Hello,

We build laboratory instruments and sell them by catalogue to water, food and power-station labs. Customers who run ion chromatographs ask us for a benchtop autosampler that works through a batch overnight. We expect to sell 800 a year. It is a middle-priced product: cost matters, but a spoilt batch costs the lab more.

It must take 100 capped vials of 12 x 32 mm in a rack that lifts out. The slit caps grip a needle with up to 3 N, and no vial may be pulled up. A missing vial must be noticed. It should draw up to 200 µL, settable in steps of 0.1 µL or finer, and deliver against 3 bar to either of two chromatographs through 1/16 inch tube. Going from any vial to the transfer point should take no more than 8 s. The needle must be rinsed inside and out between samples.

Samples and rinses are dilute acids and alkalis, and the sample must not touch metal. Leaks at the transfer point must be caught and reported.

Bench space is short: at most 330 mm wide, 530 mm deep and 620 mm high when shut, not counting tubing and plugs, and 23 kg at most. It runs on 100 to 240 V through an IEC C14 inlet, and has a USB B socket and start contacts for the chromatograph. It also needs its own keys and display, readable whether the user sits or stands.

Opening the door must stop whatever moves over the vials, even if one safety part has failed.

Our fitters assemble by hand, in small batches. We can't pay for press dies or casting tools at this volume.

Please send us a proposal.

---

**What the brief comes down to**

A 10 x 10 rack at 15.2 x 15.8 mm pitch spans 137 x 142 mm between the outer vials. With a rinse port and a transfer port in front of it, the needle needs about 140 mm across, 180 mm front to back and 50 mm down. I give it 180 x 220 x 60 mm. The loads are small, so stiffness, clean liquid paths and room decide the design.

**Design decisions**

1. **An arm held at the back only.** A bridge on two rails needs its second rail across the front, between ports and door, where hands lift the rack out. I use a cantilever arm on two stainless rods at the back, 12 and 10 mm thick and 72.5 mm apart in height.
   - With the head at the front, the estimated masses give at most 0.7 × 9.81 × 0.26 + 1.2 × 9.81 × 0.13 = 3.3 N m, or 46 N on each rod.
   - Over 260 mm the rods bend 0.09 and 0.18 mm at mid-span, so the needle sinks 0.27 × 292 / 72.5 = 1.1 mm. Bush play can let it rise by 0.1 × 292 / 72.5 = 0.4 mm. The sag also moves the tip back, by 0.09 + 0.27 × 111 / 72.5 = 0.5 mm at port depth. Ports and corner vials are therefore taught, and repeatability at the transfer port is to be tested.

2. **A belt across, a fast screw along the arm.** Carriage and travel take 70 + 180 = 250 mm of the 260 mm between the deck's cheeks, so a 40 mm motor in line with a screw doesn't fit. The X motor hangs under a shelf and drives a 2 mm pitch belt.
   - X: half the motor's 0.42 N m on a 6.37 mm pulley radius gives 33 N. Friction at 0.15 takes (2 × 46 + 19) × 0.15 = 17 N, and acceleration about 3 N. The belt pulls beside the rods, which adds a few newtons of friction.
   - Y: a 12 mm lead gives 120 mm/s at 10 turns a second. A 2 mm lead at 15 turns a second gives 30 mm/s, so the 177 mm from the rear row to the port would take 5.9 s; with 3.1 s for lifting and lowering, that misses 8 s. The drive gives 2π × 0.13 / 0.012 × 0.6, or about 40 N, for a head of about 0.7 kg on level rods.
   - Two 10 mm rods, tied by an end plate, carry the head. Under 20 N they bend 20 × 262³ / (12 × 193,000 × 982) = 0.16 mm. A folded aluminium spine stiffens them; twist is still to be tested.

3. **A needle that lets go of the vial.** A 2 mm lead screw holds the needle's height without current. Its motor gives 2π × 0.06 / 0.002 × 0.2 = 38 N, for a need of under 20 N. A sprung foot sits on the cap while the needle withdraws. Its spring of 0.53 N/mm leaves about 9 N there, against the cap's 3 N. With no vial the foot drops its full 12 mm, and a sensor sees that. The PEEK needle is bare over its last 34 mm, where it buckles at about 20 N; a steel sleeve stiffens the rest and stays above the sample. The push into the transfer port must stay well below that, which is to be tested.

4. **A syringe on the roof.** The arm sweeps nearly the full width inside, so the pump stands in a tower on top, where the height limit leaves room and the syringe can be changed from the front. A 2.3 mm bore and 60 mm stroke give 249 µL. One full step of a 2 mm lead screw moves 0.042 µL; a 12 mm lead would give 0.25 µL, which is too coarse. The drive has 130 N for a need of 20 N. That can crush a finger at the syringe's thumb screw, which isn't stopped by the door, so a fixed guard of 1.5 mm aluminium covers the whole stroke. Its top has a slot 8 mm wide for the glass barrel, 24 mm above the nearest pinch, where ISO 13857 asks for 20 mm. Its other gaps are 4 mm at most.

5. **A selector valve with little dead space.** A PTFE disc turns against a flat PPSU face, and one groove links the syringe to one port. A spring presses the disc on with 80 N; over the 11 mm land that is 0.84 MPa, against 0.3 MPa in the liquid. Turning it takes 80 × 0.15 × 3.7 + 80 × 0.2 × 6.05 N mm = 0.14 N m, and the motor gives 0.32. This motor has an encoder, since a wrong port would spoil a run unseen.

6. **Sample kept away from metal.** It stays in PEEK, FEP, PPSU and PTFE. The syringe's hub is steel, but the sample never gets there: the line's four-turn coil alone holds 4 × 2π × 24 × 0.785 = 470 µL. At the transfer port the needle stretches a thin PTFE sleeve, backed by an O-ring. A bought two-position valve sends the sample to either chromatograph. In the rinse port, liquid rises round the needle in a 3 mm well and drains by an overflow. A tray under the outlet tubes and the diverter holds a leak sensor. A leak at the needle seal would run off unreported through the overflow, so a wall, 2 mm higher than the seal's nut, parts the transfer port from the rinse port, and a drain of its own leads to that sensor. Its hole and its tube of 1.6 mm bore hold at most 3.1 × 13 + 2.0 × 72 = 184 µL. The 0.5 mm gap under the nut's head holds another 0.785 × (12² − 6.2²) × 0.5 = 41 µL, and the cup's flat floor keeps some more. A leak may thus reach the sensor only after 225 µL or more, so one whole sample of 200 µL can be lost unreported. That misses the brief: before release, the cup must get a sensor of its own. How small a leak it reports, and whether drips from a rinsed needle set it off, is to be tested.

7. **Mains behind a wall.** A 2 mm aluminium bulkhead closes off a bay at the back for supply, processor board and motor board. USB and start contacts come out through the rear panel. The mains leads to the front switch are sleeved and clipped to the floor.

8. **Two separate door signals.** Each of two reed switches has its own magnet. One works a relay that cuts the three arm drivers. The processor reads the other and the relay's output, and stays stopped if they differ.

9. **A panel for two eye heights.** The keypad leans back 15.6° for a seated user and tilts up another 40° for one who stands. Spring-loaded friction pivots hold it.

**How it is made at 800 a year**

- Chassis: steel of 1.5 and 2 mm, laser cut, bent and powder coated. This needs no dies.
- Covers, door, rack, rack well and drip tray: moulded ABS. Their shapes would cost too much to fabricate, but whether 800 sets a year carry the moulds is still to be costed. Edges where the mould halves shut along the pull lean 3°.
- Arm and pump blocks: milled 6061 aluminium, with bores that must line up cut from common datum faces.
- Rods: stainless; those that run in wrapped dry bushes are ground 0.025 mm under size.
- Wetted pieces: turned and milled PPSU and PTFE.
- Bought: motors with their screws, belt, wrapped bushes, bearings, supply, fans, display, syringe, needle, diverter and fittings.

**Cables and tubes**

- A 30-core ribbon rolls behind the X carriage, and a 12-core film cable under the spine's rail.
- The needle line runs down outside the right wall, enters by a grommet, and has its coil and a free loop inside.

**Order of assembly**

1. Base with feet, posts and processor board.
2. Deck with ports, switch, rack well and fan; then the drip tray.
3. Shelf with motor and belt, then the rack.
4. Arm, with the head already on its rods. The bond cures with the head in place, so the rods take the spacing of its bushes.
5. Bulkhead with supply and motor board, then the side panels with diverter and door.
6. Roof with cover, pump and keypad, lowered on as one. Its two leads are plugged in from behind.
7. Rear panel, tubes, teaching and leak test.

For service, the syringe's guard comes off first, with two screws, upwards and then forward, then the valve with two screws and the syringe with its thread and a thumb screw.

**Check against the brief**

| Target | Verdict |
|---|---|
| 100 vials, lift-out rack | Met |
| Batch overnight | Not shown: run time and rinse volume for 100 vials are to be worked out |
| Vials stay down at 3 N | Met: about 9 N on the cap |
| Missing vial noticed | To be tested |
| 200 µL in 0.1 µL steps | Met: 249 µL, 0.042 µL a full step; accuracy to be tested |
| 3 bar | To be tested at valve and needle seal |
| Two chromatographs, 1/16 inch tube | Met |
| 8 s to the transfer point | 4.6 s at full speed; to be tested with ramps |
| Rinse inside and out | Provided; carry-over to be tested |
| No metal on the sample | Met |
| Acids and alkalis | To be tested with the labs' liquids |
| Leaks at the transfer point | Missed as drawn: a leak at the needle seal reaches the sensor, but perhaps only after 225 µL or more, so the loss of one sample can go unreported until the cup has its own sensor. Drips from the outlet tubes reach it too; to be tested |
| 330 x 530 x 620 mm | Met: 297 x 480 x 556 mm |
| 23 kg | Estimated at 20 kg; to be weighed |
| Mains, USB, start contacts | Provided: C14 inlet and rear openings. The boards' sockets aren't in the model yet, and the supply must be specified for 100 to 240 V |
| Keys and display, sitting or standing | Provided by the tilt; to be tested with users |
| Door stop with one fault | Provided; to be tested |
| No press dies or casting tools | None needed for the metal, but the ABS moulds and the keypad's embossing tool are tooling too: to be quoted and agreed with you |
| Middle price | Not costed: parts, moulds and fitters' hours are to be added up before release |

**Open points and trade-offs**

- The arm's motors count steps from home without encoders, so a lost step shows only at the next homing. Wrong vials could be sampled until then, so the controller must check home before each vial, or the arm needs encoders.
- The rack's handles stand higher than the raised foot. Only the controller keeps the head between them, so the handles must come down, or the foot and needle go up, by about 15 mm.
- The needle has no overload spring, and its drive can buckle it on a hard obstacle. It must get that spring, or a driver that holds the push below 20 N.
- A leak at the tower's valve drips out in view, but no sensor reports it. Whether you want one there for night runs is still to be asked.
- The needle line bows out about 67 mm beyond the right wall.

design.py (build123d, millimetres) builds the pieces and their assembly, and ends with product, the parts list, where each made piece names the folder of its shop programs. Its other words: bodies: what moves as one, the first standing still; joins: how the copies of a body hold; joints: a tree, each at 0 in the pose drawn; stops: copies that meet at the end of a range; couples: gears, screws, belts and cables; followers: pushed along until they touch; springs: their two ends; cables: drawn only; order: each copy with the way it comes from, and how far; show: about six seconds of the product at work; yearly: how many are made in a year; spec: the ratings, loads, sizes and flows of such a product; drives: what moves each axis; tools: tool points with their payload; unit: two parts of one bought reducer or screw. Part 1 of 5:

FILE: design.py
"""Benchtop XYZ autosampler for ion chromatography, with syringe tower, keypad panel and diverter valve."""

import contextlib
import functools
import math

from build123d import *


UP, DOWN, LEFT, RIGHT, FORE, AFT = (Vector(v) for v in ((0, 0, 1), (0, 0, -1), (-1, 0, 0), (1, 0, 0), (0, -1, 0), (0, 1, 0)))
CUT = Mode.SUBTRACT
SIDES = (-1, 1)

# Standard parts
PITCH = {3: 0.5, 4: 0.7, 5: 0.8, 6: 1, 8: 1.25, 16: 1, 4.83: 0.794, 6.35: 0.907}  # M16 is fine, 4.83 is 10-32 UNF, 6.35 is 1/4-28 UNF
CORE = {3: 2.5, 4: 3.3, 5: 4.2, 6: 5, 8: 6.8, 16: 15, 4.83: 4.1, 6.35: 5.5}  # tap drills
CLEAR = {3: 3.4, 4: 4.5, 5: 5.5}
CLINCH = {3: (4.2, 6.3, 1.5), 4: (5.4, 7.9, 2), 6: (8.7, 11, 4)}  # shank, body, height
STANDOFF = {3: 4.2, 4: 7.1}
UNF_10_32, UNF_1_4_28 = 4.83, 6.35
PORT_THREAD, PORT_FLOOR = 5.5, 7  # depths of a flat-bottom port for 1/4-28 or 10-32 fittings
SHOULDER, O_RING = (5, 6), (2.5, 1.5)  # an M4 shoulder screw's diameter and length; bore and cord
NEMA = {14: (35.2, 26), 17: (42.3, 31)}  # flange, square of the screws
PILOT = 22.1  # bore for a motor's 22 mm pilot
NUT_FLANGE, NUT_FLANGE_T, NUT_BARREL, NUT_CIRCLE = 22, 3.5, 10.2, 16  # Tr8 lead screw nut
BEARING, BEARING_SEAT, JOURNAL_D = (4, 9, 4), 9.02, 4.005  # 684: bore, outside, width; bonded in its seat, and pressed on a k5 journal
SENSOR, SENSOR_PITCH, SENSOR_BACK = (13.4, 16, 6), 8, 12.5
SENSOR_SLOT, X_SENSOR_DEEPER = (5, 8), 8  # its beam lies 2 inside the mouth; the sensor on X has a deeper slot
FLAG_DEPTH = 2.5  # a 3 mm pin stands so far inside the mouth at its stop: the beam is dark from 2 before the buffer to 1 into it
FAN, FAN_T, FAN_PITCH, FAN_BORE = 92, 25, 82.5, 88
SUPPLY, SUPPLY_HOLES = (159, 97, 30), [(58.5, -38.5), (58.5, 38.5), (-75, -19)]  # from its middle, towards the terminals and across
BOARD_T = 1.6
FIT = 0.03  # seats are reamed so much under size to grip a dowel, or over size for a ground rod to slide or to be bonded
BUSH_L, ROD_THREAD = 10, (4, 10)
F7, BUSH_OVER = 0.025, 0.025  # rods for wrapped bushes are ground so much under size, to ISO f7; in its H7 seat a bush is so much over
GROMMET, WIDE_GROMMET, PUMP_GROMMET = (14, 10), (20, 15), (25, 19)  # hole and bore; the wider ones pass the plugs of their leads

# Cabinet
HALF, DEPTH, WAIST = 146, 440, 254  # half width, back face, top of the side panels
SHEET, PLATE, WALL, DRAFT = 1.5, 2, 3, 1
SHUT_OFF = 3  # the lean of edges along which a mould's halves shut on each other
INSIDE_R, TIGHT_R = WALL / 2, 1  # the round in a moulding's inside corners, and a smaller one behind crisp edges, which would sink
INSIDE, REAR = HALF - SHEET, DEPTH - SHEET
BASE_Z, BASE_FRONT, LIP_Z, RIM_Z, RIM_SCREW_Z = 10, 4, 20, 28, 20.5
FLOOR_Z = BASE_Z + SHEET
FEET = [(s * 124, y) for s in SIDES for y in (24, 415)]
LEFT_FRONT, RIGHT_FRONT = 10, 7
BASE_SCREWS_Y, REAR_SCREWS_X = (50, 220, 400), (-110, 110)
BULKHEAD_Y, BULKHEAD_SCREW_Y, BULKHEAD_SCREWS_Z = 380, 392, (60, 210)
BAY_Y = BULKHEAD_Y + PLATE
ROOF_Z, ROOF_HALF, ROOF_Y, ROOF_SCREWS_Y, ROOF_SCREW_Z = 293, 138, (32, 428), (70, 250, 360), 244
GUARD_LEFT, GUARD_Y, GUARD_GAP = -77, -2, 3  # the roof runs on into the panel housing, and down to so far above the door
NEEDLE_WAY = 8  # over the flush port the roof passes the needle's hub, but no finger
REAR_FLANGE_X, REAR_FLANGE_Z = 137, (50, 235)
EARTH_STUD, REAR_EARTH_STUD = (60, 405), (58, 72)
MAINS_CROSS_CLIPS, MAINS_CLIP = [(85, 345), (-75, 345)], (-110, 250)  # the mains crosses the floor ahead of the bulkhead
INLET_AT, REAR_FAN_AT, SUPPLY_AT = (95, 55), (-70, 190), (83, 180)  # x and z
LINE_HOLE = (265, 215)  # y and z: the needle line passes the right panel, ahead of the bulkhead
COIL_R, COIL_TURNS, COIL_LEAN = 24, 4, 1  # its coil brings it to 1.2 mL, and leans away from the top cover
COIL_CLIP_D, COIL_BUNDLE = 4, 2.7  # the clip grips the five strands that pass it, whose middles lie on this circle
BAY_HOLES = {"mains": (118, 28), "left": (-120, 62), "middle": (-40, 112), "right": (38, 62)}  # x and z; the mains keeps to the bay's right corner
LEAD_NOTCH, LEAD_NOTCH_W, LEAD_CLIP_Y, LEAD_CLIP_D = (8, 286), 18, 398, 8  # x and z; the roof's two leads sink into it as the top comes down
RIBBON_SLOT, SLOT_SIZE, BULKHEAD_TOP = (2, 205), (52, 8), ROOF_Z - 3
RIBBON_TAB, CLIP_REACH = ((43, 60), (174, 211)), 11  # x and z
ROOF_HOLES_Y = 365  # both cables pass the roof ahead of the bulkhead, so that nothing is open above the mains
PANEL_CABLE_HOLE, BACK_CABLE_HOLE, TILT_CABLE_HOLE = (51, ROOF_HOLES_Y), (75, 330), (-32, 22)

# Deck, tray and ports
DECK_Z, DECK_HALF, APRON_Y, APRON_RIGHT, CHEEK_Z = 82, 132, 6, 91, 270
CHEEK_IN, UNDER_DECK = DECK_HALF - PLATE, DECK_Z - PLATE
CHEEK_TOP_Y = 297  # the head passes ahead of the cheek's top, so that the carriage alone ends the travel, on its buffer
POSTS, POST_D = [(s * 120, y) for s in SIDES for y in (135, 292)], 12
DECK_TIES_X, DECK_TIE_Z = (-107, 115), 92
DECK_FAN_AT = (4, 329)
TRAY_AT, TRAY_PITCH, TRAY_COUNT, TRAY_HALF = (-2, 129), (15.2, 15.8), 10, (77, 80.5)
TRAY_Z, TRAY_TOP, HANDLE_Z, POCKET_D = 57, 84.5, 114.5, 12.6  # pockets for 12 x 32 vials
TRAY_PINS = [(s * 4 * TRAY_PITCH[0], s * 4 * TRAY_PITCH[1]) for s in SIDES]
TRAY_MAGNET, REED_OFFSET = (-3 * TRAY_PITCH[0], 4 * TRAY_PITCH[1]), 6.5  # each magnet's pole faces its reed so far from the contacts
TRAY_CHAMFER, TRAY_PLAY, WELL_RIB, WELL_RIB_TOP = 7, 0.4, 1.7, 80  # the chamfers at the front key the tray
WELL_HALF, WELL_WALL, WELL_RIM_R = (88.5, 85.5), 2.5, 0.8  # the round at the rim's foot stays clear of the deck
WELL_SCREWS, DECK_SPARE_HOLE = [(-97, -68), (98, -5), (-75, 99), (77, 99)], (-98, 191)
FLUSH_AT, INJECT_AT, PORT_SLOT, FUNNEL, FUNNEL_D = (47, 23), (67, 23), (42, 18), 1.5, 5.8
PORT_MIDDLE, PORT_Z, SEAL_Z, SEAL_D, FLUSH_Z = (59, 23), (38, 77), (63, 66), 5, 46
SEAL_SLEEVE, SEAL_BORE, SEAL_CONE, SEAL_TAKE_UP, INJECT_WELL = 2.6, 1.5, 60, 0.5, 1.8  # the bore is 0.06 to 0.11 under a 1/16 inch needle
TROUGH_W, TROUGH_X, TROUGH_Z, FLUSH_D, OVERFLOW_AT, CUP_X, CUP_Z = 14, (40, 57.5), 74, 3, (54, 23), (60, 78), 78
PORT_WALL, PORT_WALL_Z = (58, 59.5), 85  # between trough and cup; it stands 2 above the inject nut
SEAL_DRAIN_X, SEAL_DRAIN_Z, SEAL_DRAIN_D = 75.5, 71.5, 2
INJECT_THREAD, INJECT_THREAD_Z, NUT_HEAD, NUT_SLOT = 8, 69, (12, 4.5), (1.5, 1.2)
PORT_SCREWS, PORT_RIGHT, INJECT_OUT_Z, WASTE_OUT_Z = [(52, 42), (80, 42)], 88, 60, 49
OUTLET_RECESS = (12, 10)  # it brings the inject fitting's seat close to the needle
DRIP_X, DRIP_Y, DRIP_Z, DRIP_WALL, DRAIN_AT = (93, 142), (1, 58), (26, 44.5), 2, (134, 9)
DRIP_POSTS, DRIP_POST_H = [(106, 65), (130, 65)], 30
SWITCH_AT, SWITCH_Y, SWITCH_WEB, SWITCH_SCREW, SPARE_HOLE = (-117, 23.5), 30, 42, (-99, 55), (6, 55)
APRON_SENSOR_AT, APRON_SENSOR, APRON_SENSOR_Y, APRON_SLIT = (-28, 25), (30, 8), 2, ((41, 66), (61, 63))
DOOR_SENSOR_AT = (-23, 15.5)

# Diverter
DIVERTER_AT, DIVERTER_Y, DIVERTER_SCREW = (121, 178), 55, 21
HOOD_X, HOOD_Z, HOOD_BACK, HOOD_CHAMFER = 98, (138, 211), 202, 13  # it ends behind the tray's handle, so the foot can't get round that
HOOD_STUDS, DIVERTER_STUDS, LINE_STUD = [(70, 220), (110, 220)], [(72, 134), (130, 134)], (215, 215)  # y and z

# Door
DOOR_BACK, DOOR_Z, SKIRT_Z, SKIRT_Y, SKIRT_RIGHT = 6, (16, 252), 5, -12, 122
BOW_X, BOW_Y, BOW_R, BROW_Y, BROW_Z = 35, -34.5, 840, -27.5, 237
WINDOW_X, WINDOW_Z, WINDOW_BELLY, WINDOW_BLEND, PANE_T = (-82, 121), (57, 223), -95.5, 2, 3
PANE_X, PANE_Z, WINDOW_Y = (-102, 133), (50, 230), (-45, -15)
GRIP_X, GRIP_Z, GRIP_H = (121, 134), (49, 226), 4
HINGE_AT, HINGE_Z, HINGE_REACH, HINGE_HOLE_X = (-146.5, 8), (32, 247), 15, -136.5
HINGE_FIXED_Z, HINGE_DOOR_Z = (58, 152, 220), (45, 135, 235)
DOOR_OPEN = 183.7  # it swings right back, until its side wall lies on the left panel
BUTTON, BUTTON_Y, BUTTON_ROD = (26, 13), -24, 5
BUTTON_TRAVEL, BUTTON_GAP, SWITCH_TRAVEL = 4.5, 0.5, 4.5  # the switch latches at 3, and the button takes it to 4
CATCH, CATCH_AT, CATCH_Y = (7, 30, 5), (139.2, 145), RIGHT_FRONT - SHEET
STRIKER, STRIKER_AT, STRIKER_PITCH = (9, 36), (138, CATCH_AT[1]), 21
MAGNET_BOX = ((-44, -12), (22, 31))  # x and z
DOOR_MAGNETS = [(DOOR_SENSOR_AT[0] - REED_OFFSET, -4, 14), (APRON_SENSOR_AT[0] - REED_OFFSET, 0, sum(MAGNET_BOX[1]) / 2)]  # their faces

# Top cover
COVER_Z, CROWN, CROWN_R, CROWN_FALL = 255, (20, 353.5), 1135, 1.2
COVER_LEAN = {"left": 5.3, "right": 3.2, "back": 6.5, "front": 20}
SHOULDER_Y, SHOULDER_SWEEP = -15, 10.5
WELL_Z, WELL_DRAFT = 304, 5
BOTTLE_WELLS = [((-129, -86), (28, 104), 14), ((-126, 44), (118, 416), 20), ((58, 129), (62, 226), 24)]  # x, y, corner radius
PUMP_WELL = [(59, 240, 8), (133, 240, 8), (133, 268, 0), (175, 268, 0), (175, 412, 0), (59, 412, 8)]
COVER_BOSSES = [(-107, 66), (-105, 230), (-105, 385), (22, 145), (22, 385), (94, 100)]
COVER_HOLE = 5  # in the roof; the moulding's bosses stray 0.8 from the laser's holes over its length

# Keypad panel; its own frame has u across, v up the face and w out of it
PANEL_AT, PANEL_LEAN, PANEL_TILT = (33.5, -36.4, 291.2), 15.6, 40
HOUSING_Z, HOUSING_BACK, HOUSING_FACE, CREASE_Z = (255, 411), 30, -5.5, 279
HOUSING_LEFT, HOUSING_RIGHT = (-84, -74.5), (146.3, 141.5)
FLARE_H = 10
HOUSING_SCREWS, HOUSING_SCREW_Y = [(-1, 362), (-1, 392), (1, 315), (1, 392)], 21  # side and z
BACK_FEET = [(-40, 42), (30, 42), (110, 42)]
OVERLAY, OVERLAY_T, KEY_H = (199, 113), 0.254, 0.4  # polycarbonate film of 0.010 inch
KEY_RELIEF = (2.3, 0.5)  # the film lies free so far round each key, over a recess so deep
BEZEL_HALF, BEZEL_V, BEZEL_DEEP, BEZEL_WALL, BEZEL_INNER = 102, (-3.3, 116.4), 24, 2, -3
OPENING_HALF, OPENING_V = 103.2, (-5.4, 119)
SCREEN, SCREEN_V, DISPLAY, DISPLAY_PITCH = (131, 41), 82.5, (160, 52), (153, 44)
KEY_ROWS = (52.9, 38.9, 24.9, 10.9)
LONG_KEYS = [(u, v) for u in (-82.5, -52.6) for v in KEY_ROWS] + [(-16, 18), (16, 18)]
ROUND_KEYS = [(u, v) for u in (47.6, 67.4, 87.2) for v in KEY_ROWS][:-1]
LONG_KEY, ROUND_KEY, ENTER_KEY = (20, 10), 10, (86, 10)
CURSOR_V, CURSOR_H, CURSOR_R, CURSOR_END_R, CURSOR_BAR, CURSOR_GAP = 45.6, 22, 57, 6, 19.5, 0.8
CURSOR_KEYS = [(-18.5, CURSOR_V), (18.5, CURSOR_V), (0, CURSOR_V + 5.5), (0, CURSOR_V - 5.5)]
KEYS = LONG_KEYS + ROUND_KEYS + CURSOR_KEYS + [ENTER_KEY]
LAMP_AT, LAMP_D, WHEEL_AT, WHEEL_D, SCOOP_V = (-65.5, 52.9), 2, (0, 6), 24, -20.4
PANEL_BOARD_W, DISPLAY_W = -7.35, -10.5  # the switches end 0.15 under the keys
PANEL_BOARD_SCREWS = [(-67.5, 18), (-67.5, 43), (-31, 34), (0, 27), (33, 38), (57.5, 18), (77.3, 32), (77.3, 46)]
TILT_COVER_SCREWS = [(s * u, v) for s in SIDES for u, v in ((90, 68), (33, 6))]
PIVOT, EAR_HALF, EAR_V, STOP_PIN = (110.7, -7), 88, (80, 114), (-9, -10.7)  # v and w; the stop pin from the pivot
YOKE_SCREWS = [(PANEL_AT[0] + s * 78, z) for s in SIDES for z in (361, 385)]

# X axis
X_RANGE = (-9, 171)
X_ROD, X_TOP_ROD = (12, 304, 171), (10, 313.5, 243.5)  # diameter, y, z
X_ROD_SEATS, X_ROD_FLOAT = (4.5, 3), 0.5  # shoulder screws centre both ends; the left one clamps, the right one slides in its cheek
SHELF_Z, SHELF_Y, SHELF_SCREWS_Y, SHELF_SCREW_Z = 147, (290, 374), (299, 365), 136
SHELF_LIPS = [(-122, 72), (92, 122)]
PULLEY_TEETH, BELT_PITCH, BELT_W, BELT_Z, BELT_Y, IDLER_X, DRIVE_X = 20, 2, 6, 163, 331.75, -121, 104
PULLEY_R, BELT_BACK, BELT_LAND, BELT_TOOTH = PULLEY_TEETH * BELT_PITCH / (2 * math.pi), 0.38, 0.25, 0.7
BELT_CLAMP_X, BELT_PLATE, BELT_CLAMP_PITCH = -88, (20, 21, 3), 13
CARRIAGE_X, CARRIAGE_Y, CARRIAGE_Z, CARRIAGE_NOTCH = (-116, -46), (292, 322), (150, 260), (-62, 180, 236)
BUFFER = (9.7, 16, 5)  # bore, outside, length; it grips a 10 mm rod

# Y axis
Y_RANGE, Y_LEAD = (-220, 0), 12
Y_SCREW, Y_RODS, ROD_D, ROD_SEAT = (-89, 204), [(-99, 189), (-107, 242)], 10, 12  # x and z
END_PLATE_Y, ROD_SPIGOT = (22, 30), 3
SLIDER_X, SLIDER_Y, SLIDER_HOLES = (-115, -77), (255, 287), [(-103, 221), (-87, 229)]
SPINE_SCREWS = [(y, z) for y in (26, 299, 315) for z in (190, 222)]
X_HOME_Y, Y_HOME = 313, (-108, 283)
Y_FLAG = (Y_HOME[0], Y_HOME[1] + FLAG_DEPTH)

# Head; x and y from the needle
NEEDLE_AT, NEEDLE_D, NEEDLE_TIP = (-70, 232), 1.6, 108
Z_RANGE, Z_LEAD, FOOT_TRAVEL = (-60, 0), 2, 12  # a capped vial stops the foot after 7.5
Z_SCREW, Z_ROD, Z_ROD_D, FOOT_ROD, FOOT_PIN, Z_FLAG = (10.5, 35), (19, 15), 6, (0, 10.5), (0, 19), (21.3, 7)
NEEDLE_SLEEVE, NEEDLE_BARE = 2.4, 34  # only what dips into a vial is bare
NEEDLE_HUB = (3, 7.5, 10)  # neck, head and its height
HEAD_FLOOR_Z, HEAD_TOP_Z, SLIDE_Z, FOOT_Z = (150, 162), (253, 259), (224, 238), (101, 117)
FOOT_HALF, HEEL_Z = 5, 107  # the heel clears the vials in the next row
HEAD_SCREWS, HEAD_DOWELS, DOWEL_SEAT = [(-17, 33.5), (-17, 44.5)], [(-17, 27), (-17, 51)], 6.5
FOOT_ROD_TOP, FOOT_PIN_TOP, FOOT_HOLE, Z_SPIGOT = 272, 167, 3.4, 4

# Rolling flat cables: the ribbon on X and the film cable on Y, each as cores, pitch and thickness
RIBBON, FILM = (30, 1.27, 0.9), (12, 1, 0.3)
RIBBON_CLAMP, FILM_CLAMP = (12, 50, 3.4), (8, 20, 3)
RIBBON_CLAMPS_X = (14.5, -67)  # on the bulkhead and on the bracket
BRACKET_X, BRACKET_Y, BRACKET_Z, BRACKET_SCREWS = (-118.5, -51), 358, (179, 226), [(-80, 307), (-60, 307)]
FILM_X, FILM_CLAMPS_Y, FILM_HEAD_CLAMP_Y, RAIL_Z, RAIL_BACK, RAIL_W = -103, (150, 288), 254, 288, 296, 26

# Pump; x from the syringe
PUMP_X, TOWER_HALF, TOWER_Y, TOWER_TOP, TOWER_WALL = 100, 34, (272, 402), 556, 2.5
SLIT_HALF, SLIT_TOP, TOWER_BLEND = 20.5, 545.5, 9
VENTS_Z, VENT_COUNT, VENT_PITCH, VENT = (328, 488), 8, 6, (40, 3)  # two rows of slots across the seam in the tower's back
FACE_Y, FACE_T, FRAME_HALF, FRAME_BACK, FACE_SCREW_X = 277.5, 4, 29, 326, 25.5
FRAME_Y = FACE_Y + FACE_T
PUMP_FLOOR_Z, PUMP_TOP_Z, PUMP_SLIDE_Z, PLUNGER_Z = (304, 320), (416, 426), (387, 411), 395
STROKE, PUMP_LEAD, PUMP_SCREW_Y, PUMP_RODS = 60, 2, 304, [(s * 19.5, 299) for s in SIDES]
PUMP_TRAVEL = STROKE + 2  # from buffer to buffer
PUMP_FEET, PUMP_CABLE, CABLE_COLLAR = [(s * 15, y) for y in (287, 317) for s in SIDES], (0, ROOF_HOLES_Y), 12
COLLAR_BORE, TOWER_SPACER = 18, (4.3, 8)  # the collar passes the pump's plug; bore and outside of the spacers under the pump
VALVE_Z, VALVE_D, VALVE_FRONT, PORT_Y, SYRINGE_Y, VALVE_SCREW_X = 511.5, 32, 249, 264, 256, 13
VALVE_MOUNT_Y, VALVE_MOUNT_GAP = (312, 318), 44
FACE_SCREWS_Z, SHELL_SCREWS = (312, 421, 499, 524), [(311, 312), (300, VALVE_Z)]
PUMP_HOME_Z, PUMP_LUG, PUMP_BOARD_POST = 419, 3, 12
PUMP_FLAG_Z = PUMP_HOME_Z - SENSOR_BACK + FLAG_DEPTH
# The guard over the syringe's stroke stands on two spacers; its neck passes the glass barrel
SHIELD_HALF, SHIELD_Y, SHIELD_Z, SHIELD_SCREWS, SHIELD_NECK = 19.5, FACE_Y - DRIP_POST_H, (307, 436), [(-13, 362), (13, 424)], (9.5, 8)
# The valve's inside; lengths run forward from the face plate
STATOR_Z, PASSAGE, PASSAGE_R, WEEP = 11, 1.2, 3.5, (-60, 7)  # the flat face in the body, and the circle of its five outer holes
PLUG, PLUG_LAND, PLUG_GROOVE, PLUG_SLOT = (14.9, 4), (11, 0.5), (1.5, 1.2), (3, 1.5)  # each across and along the axis
STEM_D, STEM_BACK, STEM_FLOAT, BLADE = 10, -15.5, 0.5, (PLUG_SLOT[0] - 0.05, PLUG_SLOT[1] - 0.1)  # the stem floats so far each way in body and gland
TONGUE, TONGUE_OFFSET = (5, 7.5), 1  # tongue and blade are off centre, so they fit one way only
VALVE_SPIGOT, GLAND_THREAD, GLAND_Z, GLAND_FLATS, WAVE_SPRING_H = (19, 4), 16, (-7.5, 2), 17, 3
STEM_HEAD = (CORE[GLAND_THREAD] - 2 * STEM_FLOAT, 2)
VALVE_DOWELS, VALVE_DOWEL_SEAT = [(0, s * VALVE_SCREW_X) for s in SIDES], 4.5  # they clock the valve, and the syringe with it
COUPLING_D, COUPLING_L, COUPLING_SCREW, COUPLING_SLOT, SLOT_LEAD_IN = 16, 22, 7, (TONGUE[0] + 0.1, 7.3), 0.6
PORTS = {"A": 90, "B": 30, "C": -30, "E": -150, "F": 150}  # degrees from +x towards +z; D points down to the syringe

# Boards: size, screws and connectors from the middle of each
MAIN_BOARD, MAIN_AT, MAIN_POST = (160, 49), (-55, 412.5), 20
MAIN_SCREWS = [(-75, -19), (75, -19), *[(a, 17.5) for a in (-75, -36, 14, 75)]]
MAIN_PLUGS = {"usb": (-55, 16.5), "terminals": (-11, 19.8), "motors": (-36, -17), "panel": (30, -18), "pump": (52, -18)}
MOTOR_BOARD, MOTOR_BOARD_AT, MOTOR_POST = (130, 100), (-72, 180), 8
MOTOR_SCREWS = [(-50, -45), (60, -45), (60, 45), (-50, 45), (5, -45), (5, 45)]
MOTOR_PLUGS = {"arm": (-59, 25), "supply": (-58, -20), "main": (33, -42), "x motor": (-32, -43), "diverter": (-13, -43), "door": (58, 30), "shut": (50, 22), "tray": (58, 19),
               "leak": (58, 8), "rear fan": (58, -8), "deck fan": (58, -19)}
PUMP_BOARD, PUMP_BOARD_Z = (56, 118), 366.5
PUMP_BOARD_SCREWS = [(s * 23, z - PUMP_BOARD_Z) for s in SIDES for z in FACE_SCREWS_Z[:2]]
PUMP_PLUGS = {"main": (0, -33), "syringe": (-12, 51), "valve": (12, 51), "home": (-20, -38), "encoder": (17, -38)}
JUNCTION, JUNCTION_AT, JUNCTION_POST, JUNCTION_SCREWS = (66, 33), (-85, 339), 6, [(-27.5, 0), (27.5, 0), (21, 10)]
JUNCTION_PLUGS = {"ribbon": (-8, 10.5), "film": (FILM_X - JUNCTION_AT[0], -10.5), "x home": (-1, -11), "y home": (9, -11), "motor": (21, -11)}
HEAD_BOARD, HEAD_BOARD_AT, HEAD_POST, HEAD_BOARD_SCREWS = (30, 52), (-29, 20), 5, [(-4, 22), (10.5, -22)]
HEAD_PLUGS = {"film": (FILM_X - NEEDLE_AT[0] - HEAD_BOARD_AT[0], 12), "motor": (10.5, 12), "home": (10.5, -1), "vial": (10.5, -11.5)}
PANEL_BOARD_U, PANEL_BOARD_V = (-97, 97), (1.5, 57)
PANEL_PLUGS = {"main": TILT_CABLE_HOLE, "display": (33, 50.5)}


# ---------------------------------------------------------------- features that many pieces share

def level(z):
    return Plane.XY.offset(z)


def upright(y):
    """Sketches are drawn in x and z, and extrude forward."""
    return Plane.XZ.offset(-y)


def sideways(x):
    """Sketches are drawn in y and z, and extrude to the right."""
    return Plane.YZ.offset(x)


def facing(point, way, across=None):
    """A place whose own z points that way."""
    way = Vector(way).normalized()
    return Location(Plane(Vector(point), x_dir=across or (AFT if abs(way.X) > 0.99 else RIGHT - way * way.X), z_dir=way))


def grid(middle, pitch):
    """The four corners of a square or oblong pattern."""
    a, b = pitch if isinstance(pitch, tuple) else (pitch, pitch)
    return [(middle[0] + s * a / 2, middle[1] + t * b / 2) for s in SIDES for t in SIDES]


def ring(middle, d, count=4, start=45):
    turns = [math.radians(start + 360 * k / count) for k in range(count)]
    return [(middle[0] + d / 2 * math.cos(a), middle[1] + d / 2 * math.sin(a)) for a in turns]


def pair(middle, dx, dy):
    return [(middle[0] + s * dx / 2, middle[1] + s * dy / 2) for s in SIDES]


def moved(points, by):
    return [(a + by[0], b + by[1]) for a, b in points]


def on_level(points, z):
    return [Vector(x, y, z) for x, y in points]


def on_upright(points, y):
    return [Vector(x, y, z) for x, z in points]


def on_side(points, x):
    return [Vector(x, y, z) for y, z in points]


def sin(degrees):
    return math.sin(math.radians(degrees))


def cos(degrees):
    return math.cos(math.radians(degrees))


def tan(degrees):
    return math.tan(math.radians(degrees))


def cornered(points):
    """A face through points (a, b) or (a, b, corner radius)."""
    face = Face(Wire.make_polygon([p[:2] for p in points]))
    for p in points:
        if len(p) > 2 and p[2]:
            face = face.fillet_2d(p[2], [face.vertices().sort_by_distance(p[:2])[0]])
    return face


def outline(points, mode=Mode.ADD):
    add(cornered(points), mode=mode)


def oblong(a, b, r=0, mode=Mode.ADD):
    outline([(a[0], b[0], r), (a[1], b[0], r), (a[1], b[1], r), (a[0], b[1], r)], mode)


def circles(points, d, mode=CUT):
    with Locations(*points):
        Circle(d / 2, mode=mode)


def block(x, y, z, mode=Mode.ADD):
    with Locations((min(x), min(y), min(z))):
        Box(abs(x[1] - x[0]), abs(y[1] - y[0]), abs(z[1] - z[0]), align=Align.MIN, mode=mode)


def posts(points, way, d, length, draft=0, mode=Mode.ADD):
    """Round posts from these points that way; with draft they widen as they go."""
    low = Align.CENTER, Align.CENTER, Align.MIN
    with Locations(*[facing(p, way) for p in points]):
        if draft:
            Cone(d / 2, d / 2 + length * tan(draft), length, align=low, mode=mode)
        else:
            Cylinder(d / 2, length, align=low, mode=mode)


def holes(points, way, d, depth, draft=0):
    posts(points, way, d, depth, -draft, CUT)


def tapped(points, way, size, depth, through=False):
    """Threads at their major diameter; a blind one is drilled three pitches deeper."""
    holes(points, way, size, depth)
    if not through:
        holes(points, way, CORE[size], depth + round(3 * PITCH[size], 1))


def flat_port(mouth, way, size, passage, depth):
    """The nose of a fitting, plug or syringe seals on its floor."""
    for d, deep in ((size, PORT_THREAD), (CORE[size], PORT_FLOOR), (passage, depth)):
        holes([mouth], way, d, deep)


def pierced(points, way, d):
    """Holes through the sheet on which these points lie."""
    holes([Vector(p) - way * 3 for p in points], way, d, 6)


def counterbored(points, way, size, sunk, depth):
    holes(points, way, 2 * size, sunk)
    holes(points, way, CLEAR[size], depth)


def lead_in(points, way, d, size=0.4):
    """A chamfer at the mouth of each hole."""
    posts(points, way, d + 2 * size, size, -45, CUT)


def bored(points, way, d, depth, through=True):
    """A reamed seat with a lead-in at each mouth."""
    holes(points, way, d, depth)
    lead_in(points, way, d)
    if through:
        lead_in([Vector(p) + way * depth for p in points], -way, d)


def turned(points):
    """A body of revolution about z through points (diameter, z)."""
    with BuildSketch(Plane.XZ) as section:
        outline([(p[0] / 2, *p[1:]) for p in points])
    revolve(section.sketch, Axis.Z)


def trim(point, normal, inset=0):
    """Cuts away all that lies beyond a plane, or beyond one that lies so far inside it."""
    normal = Vector(normal).normalized()
    split(bisect_by=Plane(Vector(point) - normal * inset, z_dir=normal), keep=Keep.BOTTOM)


def sharp_edges(part, edges):
    """Those of these edges at which two faces of the part meet at an angle."""
    def angle(edge):
        normals = [face.normal_at(edge @ 0.5) for face in part.faces() if edge in face.edges()]
        return normals[0].get_angle(normals[-1])
    return [edge for edge in edges if angle(edge) > 30]


def flange(a, b, inward, way, shape, t=SHEET, relief=2):
    """Bends a leg off the sheet along its outer corner a-b, with a radius of one thickness and a relief at each end.
    shape is the leg's height, or its free corners (along a-b, height, radius) from b round to a."""
    a, run = Vector(a), Vector(b) - Vector(a)
    along, length = run.normalized(), run.length
    p, q = ((Vector(v) - along * Vector(v).dot(along)).normalized() for v in (inward, way))
    into_p, into_q, back = (q - p * q.dot(p)).normalized(), (p - q * q.dot(p)).normalized(), 2 * t / tan(p.get_angle(q) / 2)
    face = lambda points, h: Face(Wire.make_polygon([a + along * s + h * d for s, d in points]))
    gap = [(-relief, -1), (length + relief, -1), (length + relief, back + 1), (length, back + 1), (length, back), (0, back), (0, back + 1), (-relief, back + 1)]
    add(Solid.extrude(face(gap, p), into_p * t), mode=CUT)
    centre, middle = a + p * back + into_p * 2 * t, (into_p + into_q).normalized()
    arcs = [Edge.make_three_point_arc(centre - into_p * r, centre - middle * r, centre - into_q * r) for r in (t, 2 * t)]
    ends = [Edge.make_line(centre - n * t, centre - n * 2 * t) for n in (into_p, into_q)]
    corners = shape if isinstance(shape, list) else [(length, shape, 2), (0, shape, 2)]
    leg = Plane(a, x_dir=along, z_dir=along.cross(q)) * cornered([(0, back), (length, back), *corners])
    add([Solid.extrude(Face(Wire(arcs + ends)), run), Solid.extrude(leg, into_q * t)])


PANEL = Plane(PANEL_AT, x_dir=RIGHT, z_dir=(0, -cos(PANEL_LEAN), sin(PANEL_LEAN)))


def on_panel(u, v, w):
    return PANEL.from_local_coords((u, v, w))


# ---------------------------------------------------------------- covers

def housing_side(side):
    """A point on the panel housing's left or right wall, and the way out of it."""
    low, high = HOUSING_LEFT if side < 0 else HOUSING_RIGHT
    return Vector(low, 0, HOUSING_Z[0]), Vector(side, -tan(DRAFT), side * (low - high) / (HOUSING_Z[1] - HOUSING_Z[0])).normalized()


def on_housing_side(side, y, z, inset=0):
    point, out = housing_side(side)
    point -= out * inset
    return Vector(point.X - (out.Y * (y - point.Y) + out.Z * (z - point.Z)) / out.X, y, z)


@functools.cache
def cover_notch():
    """The corner of the top cover that the panel housing fills."""
    point, out = housing_side(-1)
    with BuildPart() as notch:
        block((-100, 200), (-100, 60), (240, 400))
        trim(point, out, -0.5)
        trim((0, HOUSING_BACK + 0.5, COVER_Z), (0, 1, -tan(0.6)))
    return notch.part


def cover_well(points, inset, draft):
    top = CROWN[1] + 3
    with BuildPart() as well:
        with BuildSketch(level(top)):
            outline(points)
            if inset:
                offset(amount=inset, kind=Kind.INTERSECTION)
        extrude(amount=WELL_Z - inset - top, taper=draft)
        fillet(well.edges().group_by(Axis.Z)[0], 3 + inset)
    return well.part


@functools.cache
def cover_body(inset=0):
    """The top cover as one solid, or the room that lies so far inside it."""
    lean, pump_well = COVER_LEAN, cover_well(PUMP_WELL, inset, 3)
    with BuildPart() as body:
        block((-200, 200), (-100, 500), (COVER_Z - inset, 400))
        trim((-HALF, 0, COVER_Z), (-1, 0, tan(lean["left"])), inset)
        trim((HALF, 0, COVER_Z), (1, 0, tan(lean["right"])), inset)
        trim((0, DEPTH, COVER_Z), (0, 1, tan(lean["back"])), inset)
        trim((-HALF, SHOULDER_Y, COVER_Z), (-tan(SHOULDER_SWEEP), -1, tan(lean["front"])), inset)
        with Locations(facing((CROWN[0], 0, CROWN[1] - CROWN_R), (0, cos(CROWN_FALL), -sin(CROWN_FALL)))):
            Cylinder(CROWN_R - inset, 1400, rotation=(0, 0, 90), mode=Mode.INTERSECT)
        if inset:  # inside, the edges round the pump's well are rounded with the rest
            add(pump_well, mode=CUT)
        fillet(sharp_edges(body.part, body.edges().filter_by(lambda e: e.center().Z > COVER_Z + 5)), 4.5 - inset)
        for (x0, x1), (y0, y1), r in BOTTLE_WELLS:
            add(cover_well([(x0, y0, r), (x1, y0, r), (x1, y1, r), (x0, y1, r)], inset, WELL_DRAFT), mode=CUT)
            fillet(body.edges(Select.LAST).filter_by(lambda e: e.bounding_box().min.Z > WELL_Z + 20), INSIDE_R if inset else 2)
        if not inset:
            add(pump_well, mode=CUT)
    return body.part


def make_top_cover():
    under, feet = WELL_Z - WALL, [(PUMP_X + x, y) for x, y in PUMP_FEET]
    cable = on_level([(PUMP_X + PUMP_CABLE[0], PUMP_CABLE[1])], WELL_Z + CABLE_COLLAR)
    with BuildPart() as cover:
        add(cover_body())
        add(cover_body(WALL), mode=CUT)
        add(cover_notch(), mode=CUT)
        posts(on_level(COVER_BOSSES, ROOF_Z), UP, 9.5, under - ROOF_Z + 0.5, DRAFT)
        holes(on_level(COVER_BOSSES, ROOF_Z), UP, 5, under - ROOF_Z)  # for M4 inserts
        posts(on_level(feet, ROOF_Z + 0.3), UP, TOWER_SPACER[1] + 4, under - ROOF_Z, DRAFT)  # they end short of the roof: the spacers in them bear the pump's screws
        holes(on_level(feet, ROOF_Z), UP, TOWER_SPACER[1] + 0.5, WELL_Z - ROOF_Z, 0.6)
        posts(cable, DOWN, COLLAR_BORE + 3.1, CABLE_COLLAR + 0.5, 0.6)  # a spill runs off the well's open side, far below this collar's rim
        holes(cable, DOWN, COLLAR_BORE, CABLE_COLLAR + WALL, 0.6)
    return cover.part


def scoop(inset=0):
    """The finger recess under the panel, as a slanted round."""
    slope, r = 35, 14
    with BuildPart() as dent:
        start = on_panel(0, SCOOP_V + r * sin(slope), HOUSING_FACE + r * cos(slope))
        way = PANEL.y_dir * cos(slope) - PANEL.z_dir * sin(slope)
        posts([start - way * 20], way, 2 * (r + inset), 60)
        trim(on_panel(0, OPENING_V[0] + 1, 0), PANEL.y_dir)
    return dent.part


@functools.cache
def housing_body(inset=0):
    crease = on_panel(0, 0, HOUSING_FACE)
    crease += PANEL.y_dir * ((CREASE_Z - crease.Z) / PANEL.y_dir.Z)
    chin = Vector(0, BROW_Y, HOUSING_Z[0]) - Vector(0, crease.Y, crease.Z)
    with BuildPart() as body:
        block((-120, 180), (-60, HOUSING_BACK + inset), (HOUSING_Z[0] - 10, 430))
        for side in SIDES:
            trim(*housing_side(side), inset)
        trim((0, 10, HOUSING_Z[1]), (0, -tan(DRAFT), 1), inset)
        trim(crease, PANEL.z_dir, inset)
        trim(crease, (0, chin.Z, -chin.Y), inset)
        fillet(sharp_edges(body.part, body.edges().filter_by(lambda e: e.center().Y < HOUSING_BACK - 1 and e.center().Z > HOUSING_Z[0] and abs(e.center().Z - CREASE_Z) > 1)),
               TIGHT_R if inset else 2)
        if not inset:
            trim((0, BROW_Y, HOUSING_Z[0]), (0, -tan(0.6), -1))
        add(scoop(inset), mode=CUT)
    return body.part


def head_room():  # the head passes here, inside the top cover
    with BuildPart() as room:
        with BuildSketch(sideways(HOUSING_LEFT[0] - 5)):
            outline([(0, HOUSING_Z[0] - 10), (40, HOUSING_Z[0] - 10), (40, ROOF_Z - 1 + 40 * tan(SHUT_OFF + DRAFT)), (0, ROOF_Z - 1, 3)])
        extrude(amount=15)
    return room.part


def rim_flare(side):
    """The inside of a side wall flares towards its lower edge, so that this edge leans where the mould shuts along it."""
    front, back = BROW_Y + 2 * WALL, HOUSING_BACK if side > 0 else 0
    tip, top = on_housing_side(side, front, HOUSING_Z[0], WALL), on_housing_side(side, back, HOUSING_Z[0] + FLARE_H, WALL)
    heel = tip + Vector(side * tan(SHUT_OFF), 1, 0) * (back - front)
    with BuildPart() as flare:
        block((tip.X - 8, tip.X + 8), (front, HOUSING_BACK + WALL), (HOUSING_Z[0] - 10, HOUSING_Z[0] + 3 * FLARE_H))
        trim(tip, (heel - tip).cross(top - tip) * side)
    return flare.part


@functools.cache
def housing_hollow():
    with BuildPart() as hollow:
        add(housing_body(WALL))
        add([rim_flare(side) for side in SIDES])
        add(head_room())
    return hollow.part


def housing_shell():
    with BuildPart() as shell:
        add(housing_body())
        add(housing_hollow(), mode=CUT)
        with BuildSketch(PANEL):
            oblong((-OPENING_HALF, OPENING_HALF), OPENING_V, 2)
        extrude(amount=-22, mode=CUT)
    return shell.part


def make_panel_housing():
    with BuildPart() as housing:
        add(housing_shell())
        for side, z in HOUSING_SCREWS:
            out = housing_side(side)[1]
            holes([on_housing_side(side, HOUSING_SCREW_Y, z, -1)], -out, CLEAR[3], WALL + 2)
    return housing.part


def bezel_hollow():
    (low, high), spread = BEZEL_V, BEZEL_DEEP * tan(DRAFT)
    with BuildPart() as hollow:
        with BuildSketch(level(-BEZEL_DEEP)):
            oblong((BEZEL_WALL - BEZEL_HALF - spread, BEZEL_HALF + spread - BEZEL_WALL), (low - spread + BEZEL_WALL, high + spread - BEZEL_WALL), 1.8)
        extrude(amount=BEZEL_DEEP + BEZEL_INNER, taper=DRAFT)
        fillet(hollow.edges().group_by(Axis.Z)[-1], TIGHT_R)
        for u, v, width, w in ((0, low, 20, BEZEL_INNER - 0.5), *[(s * (EAR_HALF + 3), high, 14, HOUSING_FACE) for s in SIDES]):  # for the wheel and a fingertip, and for the yoke
            mouth = width / 2 + (w + BEZEL_DEEP + 1) * tan(SHUT_OFF)
            with BuildSketch(upright(v + 4)):
                outline([(u - width / 2, w), (u + width / 2, w), (u + mouth, -BEZEL_DEEP - 1), (u - mouth, -BEZEL_DEEP - 1)])
            extrude(amount=8)
    return hollow.part


def make_bezel():
    inner, (low, high), spread = BEZEL_INNER, BEZEL_V, BEZEL_DEEP * tan(DRAFT)
    with BuildPart() as bezel:
        with BuildSketch(level(-BEZEL_DEEP)):
            oblong((-BEZEL_HALF - spread, BEZEL_HALF + spread), (low - spread, high + spread), 3.5)
        extrude(amount=BEZEL_DEEP, taper=DRAFT)
        fillet(bezel.edges().group_by(Axis.Z)[-1], 2)
        add(bezel_hollow(), mode=CUT)
        with BuildSketch():
            oblong((-OVERLAY[0] / 2 - 0.2, OVERLAY[0] / 2 + 0.2), (-0.2, OVERLAY[1] + 0.2), 1)
        extrude(amount=-OVERLAY_T, mode=CUT)
        with BuildSketch():
            add(key_shapes(-KEY_RELIEF[0], parted=False))
            circles([LAMP_AT], LAMP_D + 3, Mode.ADD)
        extrude(amount=-OVERLAY_T - KEY_RELIEF[1], mode=CUT)
        for points, w, pilot in ((PANEL_BOARD_SCREWS, PANEL_BOARD_W, 1.75), (grid((0, SCREEN_V), DISPLAY_PITCH), DISPLAY_W, 2.3), (TILT_COVER_SCREWS, -BEZEL_DEEP, 2.3)):
            posts(on_level(points, w), UP, 6, inner - w + 0.2, 0.6)
            holes(on_level(points, w), UP, pilot, min(inner - w + 1.5, 9), 0.55)  # for 2.2 and 2.9 mm tapping screws
        holes(on_level(TILT_COVER_SCREWS, 0), DOWN, 4, BEZEL_DEEP - 11, 0.55)  # the long bosses are cored from under the keypad
        with BuildSketch():
            with Locations((0, SCREEN_V)):
                RectangleRounded(SCREEN[0] - 3, SCREEN[1] - 3, 1.5)
            circles(KEYS, 5, Mode.ADD)
            circles([LAMP_AT], LAMP_D + 0.5, Mode.ADD)
        extrude(amount=inner, mode=CUT)
    return bezel.part


def cursor_keys(inset, parted):
    """An oval, parted into four by two arcs and a bar."""
    with BuildSketch() as keys:
        for s, mode in zip(SIDES, (Mode.ADD, Mode.INTERSECT)):
            with Locations((0, s * (CURSOR_R - CURSOR_H / 2))):
                Circle(CURSOR_R - inset, mode=mode)
        fillet(keys.vertices(), CURSOR_END_R - inset)
        if parted:
            Rectangle(CURSOR_BAR, CURSOR_GAP + 2 * inset, mode=CUT)
            for s in SIDES:
                with BuildSketch(mode=CUT), Locations((s * (CURSOR_BAR / 2 + 15), 0)):
                    Circle(15 + CURSOR_GAP / 2 + inset)
                    Circle(15 - CURSOR_GAP / 2 - inset, mode=CUT)
            fillet(keys.vertices().filter_by(lambda corner: abs(corner.X) < CURSOR_BAR), 1.5 - inset)
    return Pos(0, CURSOR_V) * keys.sketch


def key_shapes(inset, parted=True):
    cursor, (u, v) = cursor_keys(inset, parted), ENTER_KEY
    with BuildSketch() as keys:
        with Locations(*LONG_KEYS):
            SlotOverall(*LONG_KEY)
        circles(ROUND_KEYS, ROUND_KEY, Mode.ADD)
        outline([(u - 9, v - 6, 1.5), (u + 8.5, v - 6, 7), (u + 8.5, v + 6, 1.5), (u - 9, v + 6, 7)])
        if inset:
            offset(amount=-inset)
        add(cursor)
    return keys.sketch


def key_swells(inset=0):
    """The embossed keys from above, or their hollows from below."""
    shapes = key_shapes(inset)
    with BuildPart() as swells:
        with BuildSketch(level(-inset)):
            add(shapes)
        extrude(amount=KEY_H)
        chamfer(swells.edges().group_by(Axis.Z)[-1], KEY_H - 0.05 - 0.4 * inset)
    return swells.part

def make_keypad():
    """A key sinks 0.4 until its switch clicks. With the switch's 1 N, a round key takes 3.8 N and a long one 2.7."""
    swells, hollows = key_swells(), key_swells(OVERLAY_T)
    with BuildPart() as keypad:
        with BuildSketch():
            oblong((-OVERLAY[0] / 2, OVERLAY[0] / 2), (0, OVERLAY[1]))
            with Locations((0, SCREEN_V)):
                RectangleRounded(*SCREEN, 3, mode=CUT)
            circles([LAMP_AT], LAMP_D)
        extrude(amount=-OVERLAY_T)
        add(swells)
        add(hollows, mode=CUT)
    return keypad.part


def bow_y(x, inset=0):
    """Where the door's bowed front lies at this x."""
    return BOW_Y + BOW_R - math.sqrt((BOW_R - inset) ** 2 - (x - BOW_X) ** 2)


def bow(inset, mode):
    with Locations((BOW_X, BOW_Y + BOW_R, 130)):
        Cylinder(BOW_R - inset, 400, mode=mode)


def brow(inset):
    trim((0, BOW_Y, BROW_Z), (0, BROW_Z - DOOR_Z[1], BROW_Y - BOW_Y), inset)


def door_part(right, low, high, inset, front=None):
    with BuildPart() as part:
        block((-160, 160), (-60 if front is None else front + inset, DOOR_BACK + inset), (-10, 270))
        for point, out in (((-HALF, DOOR_BACK, 0), LEFT), ((right, DOOR_BACK, 0), RIGHT), ((0, DOOR_BACK, low), DOWN), ((0, DOOR_BACK, high), UP)):
            trim(point, out + FORE * tan(DRAFT), inset)
        if front is None:
            bow(inset, Mode.INTERSECT)
        if inset == WALL:  # inside, the brow's upper edge is rounded with the rest
            brow(inset)
        fillet(sharp_edges(part.part, part.edges().filter_by(lambda e: e.center().Y < DOOR_BACK - 1)), max(3.5 - inset, INSIDE_R))
    return part.part


@functools.cache
def door_body(inset=0):
    x, z = SWITCH_AT
    with BuildPart() as body:
        add(door_part(HALF, *DOOR_Z, inset))
        if inset < WALL:
            brow(inset)
        add(door_part(SKIRT_RIGHT, SKIRT_Z, 30, inset, SKIRT_Y))
        with BuildSketch(upright(SKIRT_Y - 15)):  # the power button's niche
            oblong((x - BUTTON[0] / 2 - 1 - inset, x + BUTTON[0] / 2 + 1 + inset), (DOOR_Z[0] - 3, z + BUTTON[1] / 2 + 1 + inset), 1.5)
        extrude(amount=-15 - inset, taper=DRAFT, mode=CUT)
        if not inset:  # under the door, where the skirt begins
            fillet(body.edges().sort_by_distance((0, SKIRT_Y, DOOR_Z[0]))[0], INSIDE_R)
        with BuildSketch(upright(bow_y(GRIP_X[0]) + 8)):
            oblong((GRIP_X[0] + inset, GRIP_X[1] - inset), (GRIP_Z[0] + inset, GRIP_Z[1] - inset), max(3.5 - inset, 2))
        extrude(amount=8 + GRIP_H - 1 - inset, taper=DRAFT)
        if inset == WALL:
            fillet(body.faces().sort_by_distance((sum(GRIP_X) / 2, BOW_Y, sum(GRIP_Z) / 2))[0].edges(), INSIDE_R)
    return body.part


def window_opening():
    """Its edge leans, since the mould shuts all round it."""
    (left, right), (low, high), (front, back) = WINDOW_X, WINDOW_Z, WINDOW_Y
    with BuildPart() as opening:
        with BuildSketch(upright(front)) as window:
            with BuildLine():
                Polyline((left, low), (right - 0.5, low), (right - 0.5, high), (left, high))
                ThreePointArc((left, high), (WINDOW_BELLY, (low + high) / 2), (left, low))
            make_face()
            fillet(window.vertices().sort_by(Axis.X)[:2], 6)
            offset(amount=(BROW_Y - front) * tan(SHUT_OFF), kind=Kind.INTERSECTION)
        extrude(amount=front - back, taper=SHUT_OFF)
    return opening.part


def drip_room():  # for the drip tray and its drain
    with BuildPart() as room:
        with BuildSketch(upright(DOOR_BACK)):
            oblong((SKIRT_RIGHT - 6, HALF - WALL + 0.5), (0, DOOR_Z[0] + 6))
        extrude(amount=DOOR_BACK, taper=SHUT_OFF)
    return room.part


def door_rib(x, z, back, slopes=(), hollow=None):
    """It runs forward from this y into the door's front. Each slope is a point and the way out of a slanted edge; a hollow makes it a box."""
    with BuildPart() as rib:
        with BuildSketch(upright(back)):
            oblong(x, z)
        extrude(amount=45, taper=-0.55)
        if hollow:
            with BuildSketch(upright(back)):
                oblong(*hollow)
            extrude(amount=45, taper=0.55, mode=CUT)
        for slope in slopes:
            trim(*slope)
    return rib.part


def door_ribs():
    thin, wider = lambda at: (at - 0.6, at + 0.6), lambda span, by: (span[0] - by, span[1] + by)
    middle, (wide, long, deep) = HINGE_DOOR_Z[1], CATCH
    across = CATCH_AT[0] - wide / 2, HALF - 1
    return [
        *[door_rib((1 - HALF, HINGE_HOLE_X), thin(z), DOOR_BACK - 0.5) for z in HINGE_DOOR_Z],  # the open stop's load goes straight into the side wall
        door_rib(thin(HINGE_HOLE_X), (middle - 10, middle + 10), 2, [((0, 2, middle + s * 5), (0, 1, s * 4)) for s in SIDES]),
        *[door_rib(thin(x), (PANE_Z[1] + 6, DOOR_Z[1] - 1), 2, [((0, 0, DOOR_Z[1] - WALL), (0, 1, -2))]) for x in (-70, 30, 100)],
        *[door_rib(thin(x), (SKIRT_Z + 1, DOOR_Z[0] + 2), 4, [((0, 2, SKIRT_Z + WALL), (0, 2, 3))]) for x in (40, 95)],
        door_rib(*MAGNET_BOX, DOOR_MAGNETS[1][1], hollow=[wider(span, -1.2) for span in MAGNET_BOX]),
        *[door_rib(across, thin(CATCH_AT[1] + s * (long / 2 + 0.9)), CATCH_Y - 1) for s in SIDES],
        *[door_rib(across, thin(CATCH_AT[1] + z), CATCH_Y - deep) for z in (-10, 0, 10)],  # the catch is glued on these and to the side wall
    ]


def make_door():
    hinge, sleeve = on_upright([(HINGE_HOLE_X, z) for z in HINGE_DOOR_Z], DOOR_BACK), on_upright([SWITCH_AT], 0)
    (low, high), inner = map(Vector, DOOR_MAGNETS), lambda mouth: mouth.Y - bow_y(mouth.X, WALL) - 0.6
    with BuildPart() as fittings:
        posts(hinge, FORE, 8, 45, 0.6)
        posts([low], FORE, 9.5, 7, DRAFT)
        posts([high], FORE, 8.4, 45, 0.55)
        posts(sleeve, FORE, 9, 11, DRAFT)
        add(door_ribs())
        add(door_body(WALL / 2), mode=Mode.INTERSECT)
    with BuildPart() as door:
        add(door_body())
        add(door_body(WALL), mode=CUT)
        add(fittings.part)
        add(window_opening(), mode=CUT)
        fillet(door.edges(Select.LAST).filter_by(lambda e: abs((e @ 0.5).Y - bow_y((e @ 0.5).X)) < 0.01 and (e @ 0.5).X < WINDOW_X[1] - 1), WINDOW_BLEND)
        add(drip_room(), mode=CUT)
        holes(hinge, FORE, 4, 6)  # for M3 inserts
        holes([low, high], FORE, 6.05, 3)  # for the magnets
        for mouth, d, depth in [(low, 4.8, 5.5), (high, 5.3, inner(high))] + [(boss, 3.9, inner(boss)) for boss in hinge]:  # cored out, so that the front doesn't sink
            holes([mouth], FORE, d, depth, 0.55)
        holes(sleeve, FORE, BUTTON_ROD + 0.3, 13)
    return door.part


def make_window():
    with BuildPart() as window:
        bow(WALL, Mode.ADD)
        bow(WALL + PANE_T, CUT)
        block((-200, 200), (-60, 0), PANE_Z, Mode.INTERSECT)
        for x, side in zip(PANE_X, SIDES):
            y = bow_y(x, WALL)
            trim((x, y, 0), Vector(BOW_Y + BOW_R - y, x - BOW_X, 0) * side)
    return window.part


def make_power_button():
    deep = SKIRT_Y - BUTTON_TRAVEL - BUTTON_Y
    with BuildPart() as button:
        with BuildSketch():
            RectangleRounded(*BUTTON, 2.5)
        extrude(amount=deep, taper=DRAFT)
        fillet(button.edges().group_by(Axis.Z)[-1], 1.5)
        with BuildSketch():
            RectangleRounded(BUTTON[0] - 3, BUTTON[1] - 3, 1)
        extrude(amount=deep - 2, taper=DRAFT, mode=CUT)
        posts([(0, 0, 1)], UP, 7, deep - 2.5, 0.6)
        holes([(0, 0, 1)], UP, 4, deep - 3)
    return button.part


@functools.cache
def tower_body(inset=0):
    """The right half of the tower as one solid."""
    (front, back), low, middle = TOWER_Y, WELL_Z - 30, (TOWER_HALF - TOWER_BLEND) / 2
    with BuildPart() as body:
        block((0, TOWER_HALF - inset), TOWER_Y, (low, TOWER_TOP))
        # The mould shuts on the back at the vents, and along the inside of the open front, so these faces lean more
        trim((middle, front + middle * tan(DRAFT), 0), (tan(SHUT_OFF if inset else DRAFT), -1, 0), inset)
        trim((0, back, 0), (tan(SHUT_OFF), 1, 0), inset)
        trim((0, 0, TOWER_TOP), (tan(DRAFT), 0, 1), inset)
        fillet(body.edges().filter_by(lambda e: e.center().Z > TOWER_TOP - 5 and 1 < e.center().X < TOWER_HALF - 5), 11 - inset)
        fillet(body.edges().group_by(Axis.X)[-1].filter_by(lambda e: e.center().Z > low + 5), TOWER_BLEND - inset)
        if not inset:
            trim((0, 0, WELL_Z + 0.3), (tan(0.6), 0, -1))
    return body.part


def tower_slit():
    with BuildPart() as slit:
        with BuildSketch(upright(TOWER_Y[0] + 1.4)) as arch:
            oblong((-SLIT_HALF, SLIT_HALF), (WELL_Z - 40, SLIT_TOP - SLIT_HALF))
            circles([(0, SLIT_TOP - SLIT_HALF)], 2 * SLIT_HALF, Mode.ADD)
        extrude(amount=-5)
        extrude(arch.sketch, amount=3, taper=-45)  # the bevel round it
    return slit.part


def tower_vents():
    """Air enters by the lower row, rises past the board and both motors, and leaves by the upper one."""
    reach, mouth = VENT[0] / 2, VENT[1] / 2
    end = mouth - reach * tan(DRAFT)
    with BuildPart() as vents:
        with BuildSketch(upright(TOWER_Y[1] + 1)):
            with Locations(*[(0, z + k * VENT_PITCH) for z in VENTS_Z for k in range(VENT_COUNT)]):
                outline([(0, -mouth), (reach, -end, 1), (reach, end, 1), (0, mouth)])
        extrude(amount=2 * TOWER_WALL + 1)
    return vents.part


@functools.cache
def make_right_tower_shell():
    with BuildPart() as shell:
        add(tower_body())
        add(tower_body(TOWER_WALL), mode=CUT)
        add(tower_slit(), mode=CUT)
        add(tower_vents(), mode=CUT)
        posts(on_side(SHELL_SCREWS, FRAME_HALF), RIGHT, 11, 3, 5)
        holes(on_side(SHELL_SCREWS, TOWER_HALF), LEFT, 7, 2.5, 2)
        holes(on_side(SHELL_SCREWS, TOWER_HALF), LEFT, CLEAR[3], 6)
    return shell.part


def make_left_tower_shell():
    with BuildPart() as shell:
        add(mirror(make_right_tower_shell(), Plane.YZ, mode=Mode.PRIVATE))
    return shell.part


def tray_pockets(grow=0):
    with BuildPart() as pockets:
        with Locations((0, 0, TRAY_Z + WALL - grow)), GridLocations(*TRAY_PITCH, TRAY_COUNT, TRAY_COUNT):
            Cone(POCKET_D / 2 - 0.25 + grow, POCKET_D / 2 + grow, TRAY_TOP - TRAY_Z - WALL + grow, align=(Align.CENTER, Align.CENTER, Align.MIN))
    return pockets.part


def between_handles():
    x, top = TRAY_HALF[0], HANDLE_Z + 1
    wide = x + (top - TRAY_TOP) * tan(SHUT_OFF)  # the mould shuts along the handles' inner faces
    with BuildPart() as room:
        with BuildSketch(upright(150)):
            outline([(-x, TRAY_TOP), (x, TRAY_TOP), (wide, top), (-wide, top)])
        extrude(amount=300)
    return room.part


def make_tray():
    x, y = TRAY_HALF
    with BuildPart() as handle:
        with BuildSketch(level(HANDLE_Z - WALL)):
            for s in SIDES:
                outline([(x - 1.5, s * 53), (x + 3.2, s * 53), (x + 3.2, s * 66), (x + 8, s * 66), (x + 8, s * 68.5), (x - 1.5, s * 68.5)])
        extrude(amount=TRAY_TOP - 9 - HANDLE_Z + WALL, taper=0.6)
        with BuildSketch(level(HANDLE_Z)):
            with BuildLine():
                Polyline((x + 9, -69), (x - 3, -69), (x - 3, 69), (x + 9, 69))
                ThreePointArc((x + 9, 69), (x + 18, 0), (x + 9, -69))
            make_face()
        extrude(amount=-WALL)
        add(between_handles(), mode=CUT)
    with BuildPart() as tray:
        with BuildSketch(level(TRAY_TOP)):
            half = [(x - TRAY_CHAMFER, -y), (x, TRAY_CHAMFER - y), (x, y, 5)]
            outline(half + [(-p[0], *p[1:]) for p in half[::-1]])
        extrude(amount=TRAY_Z - TRAY_TOP, taper=0.6)
        with PolarLocations(0, 2):
            add(handle.part)
        nodes = [place.position for place in GridLocations(*TRAY_PITCH, TRAY_COUNT + 1, TRAY_COUNT + 1)]
        with Locations(*[(p.X, p.Y, TRAY_Z) for p in nodes if abs(p.X) + abs(p.Y) < x + y - TRAY_CHAMFER]):  # cored out from below, but for the corners
            Cone(3, 2.7, TRAY_TOP - TRAY_Z - 2.5, align=(Align.CENTER, Align.CENTER, Align.MIN), mode=CUT)
        add(tray_pockets(), mode=CUT)
        holes([(*TRAY_MAGNET, TRAY_Z)], UP, 6.1, 3)
    return tray.part


def well_body(inset=0):
    with BuildPart() as body:
        with BuildSketch(level(DECK_Z)):
            RectangleRounded(2 * (WELL_HALF[0] - inset), 2 * (WELL_HALF[1] - inset), 5 - inset)
        extrude(amount=TRAY_Z - WELL_WALL + inset - DECK_Z, taper=DRAFT)
        fillet(body.edges().group_by(Axis.Z)[0], 1.5 * WELL_WALL - inset)
    return body.part


def well_rib(face, across, way):
    """It stands on the well's floor and runs out that way. Its slanted top leads the tray down to this face."""
    length, wall = 15, abs(Vector(WELL_HALF).dot(way)) - WELL_WALL
    with BuildPart() as rib:
        with BuildSketch(Plane((0, 0, TRAY_Z - 0.5), x_dir=way)):
            oblong((face, face + length), (across - WELL_RIB / 2, across + WELL_RIB / 2))
        extrude(amount=WELL_RIB_TOP - TRAY_Z + 0.5, taper=0.6)
        trim(way * face + UP * (TRAY_Z + 6), UP * (wall + 1 - face) - way * (WELL_RIB_TOP - TRAY_Z - 6))
    return rib.part
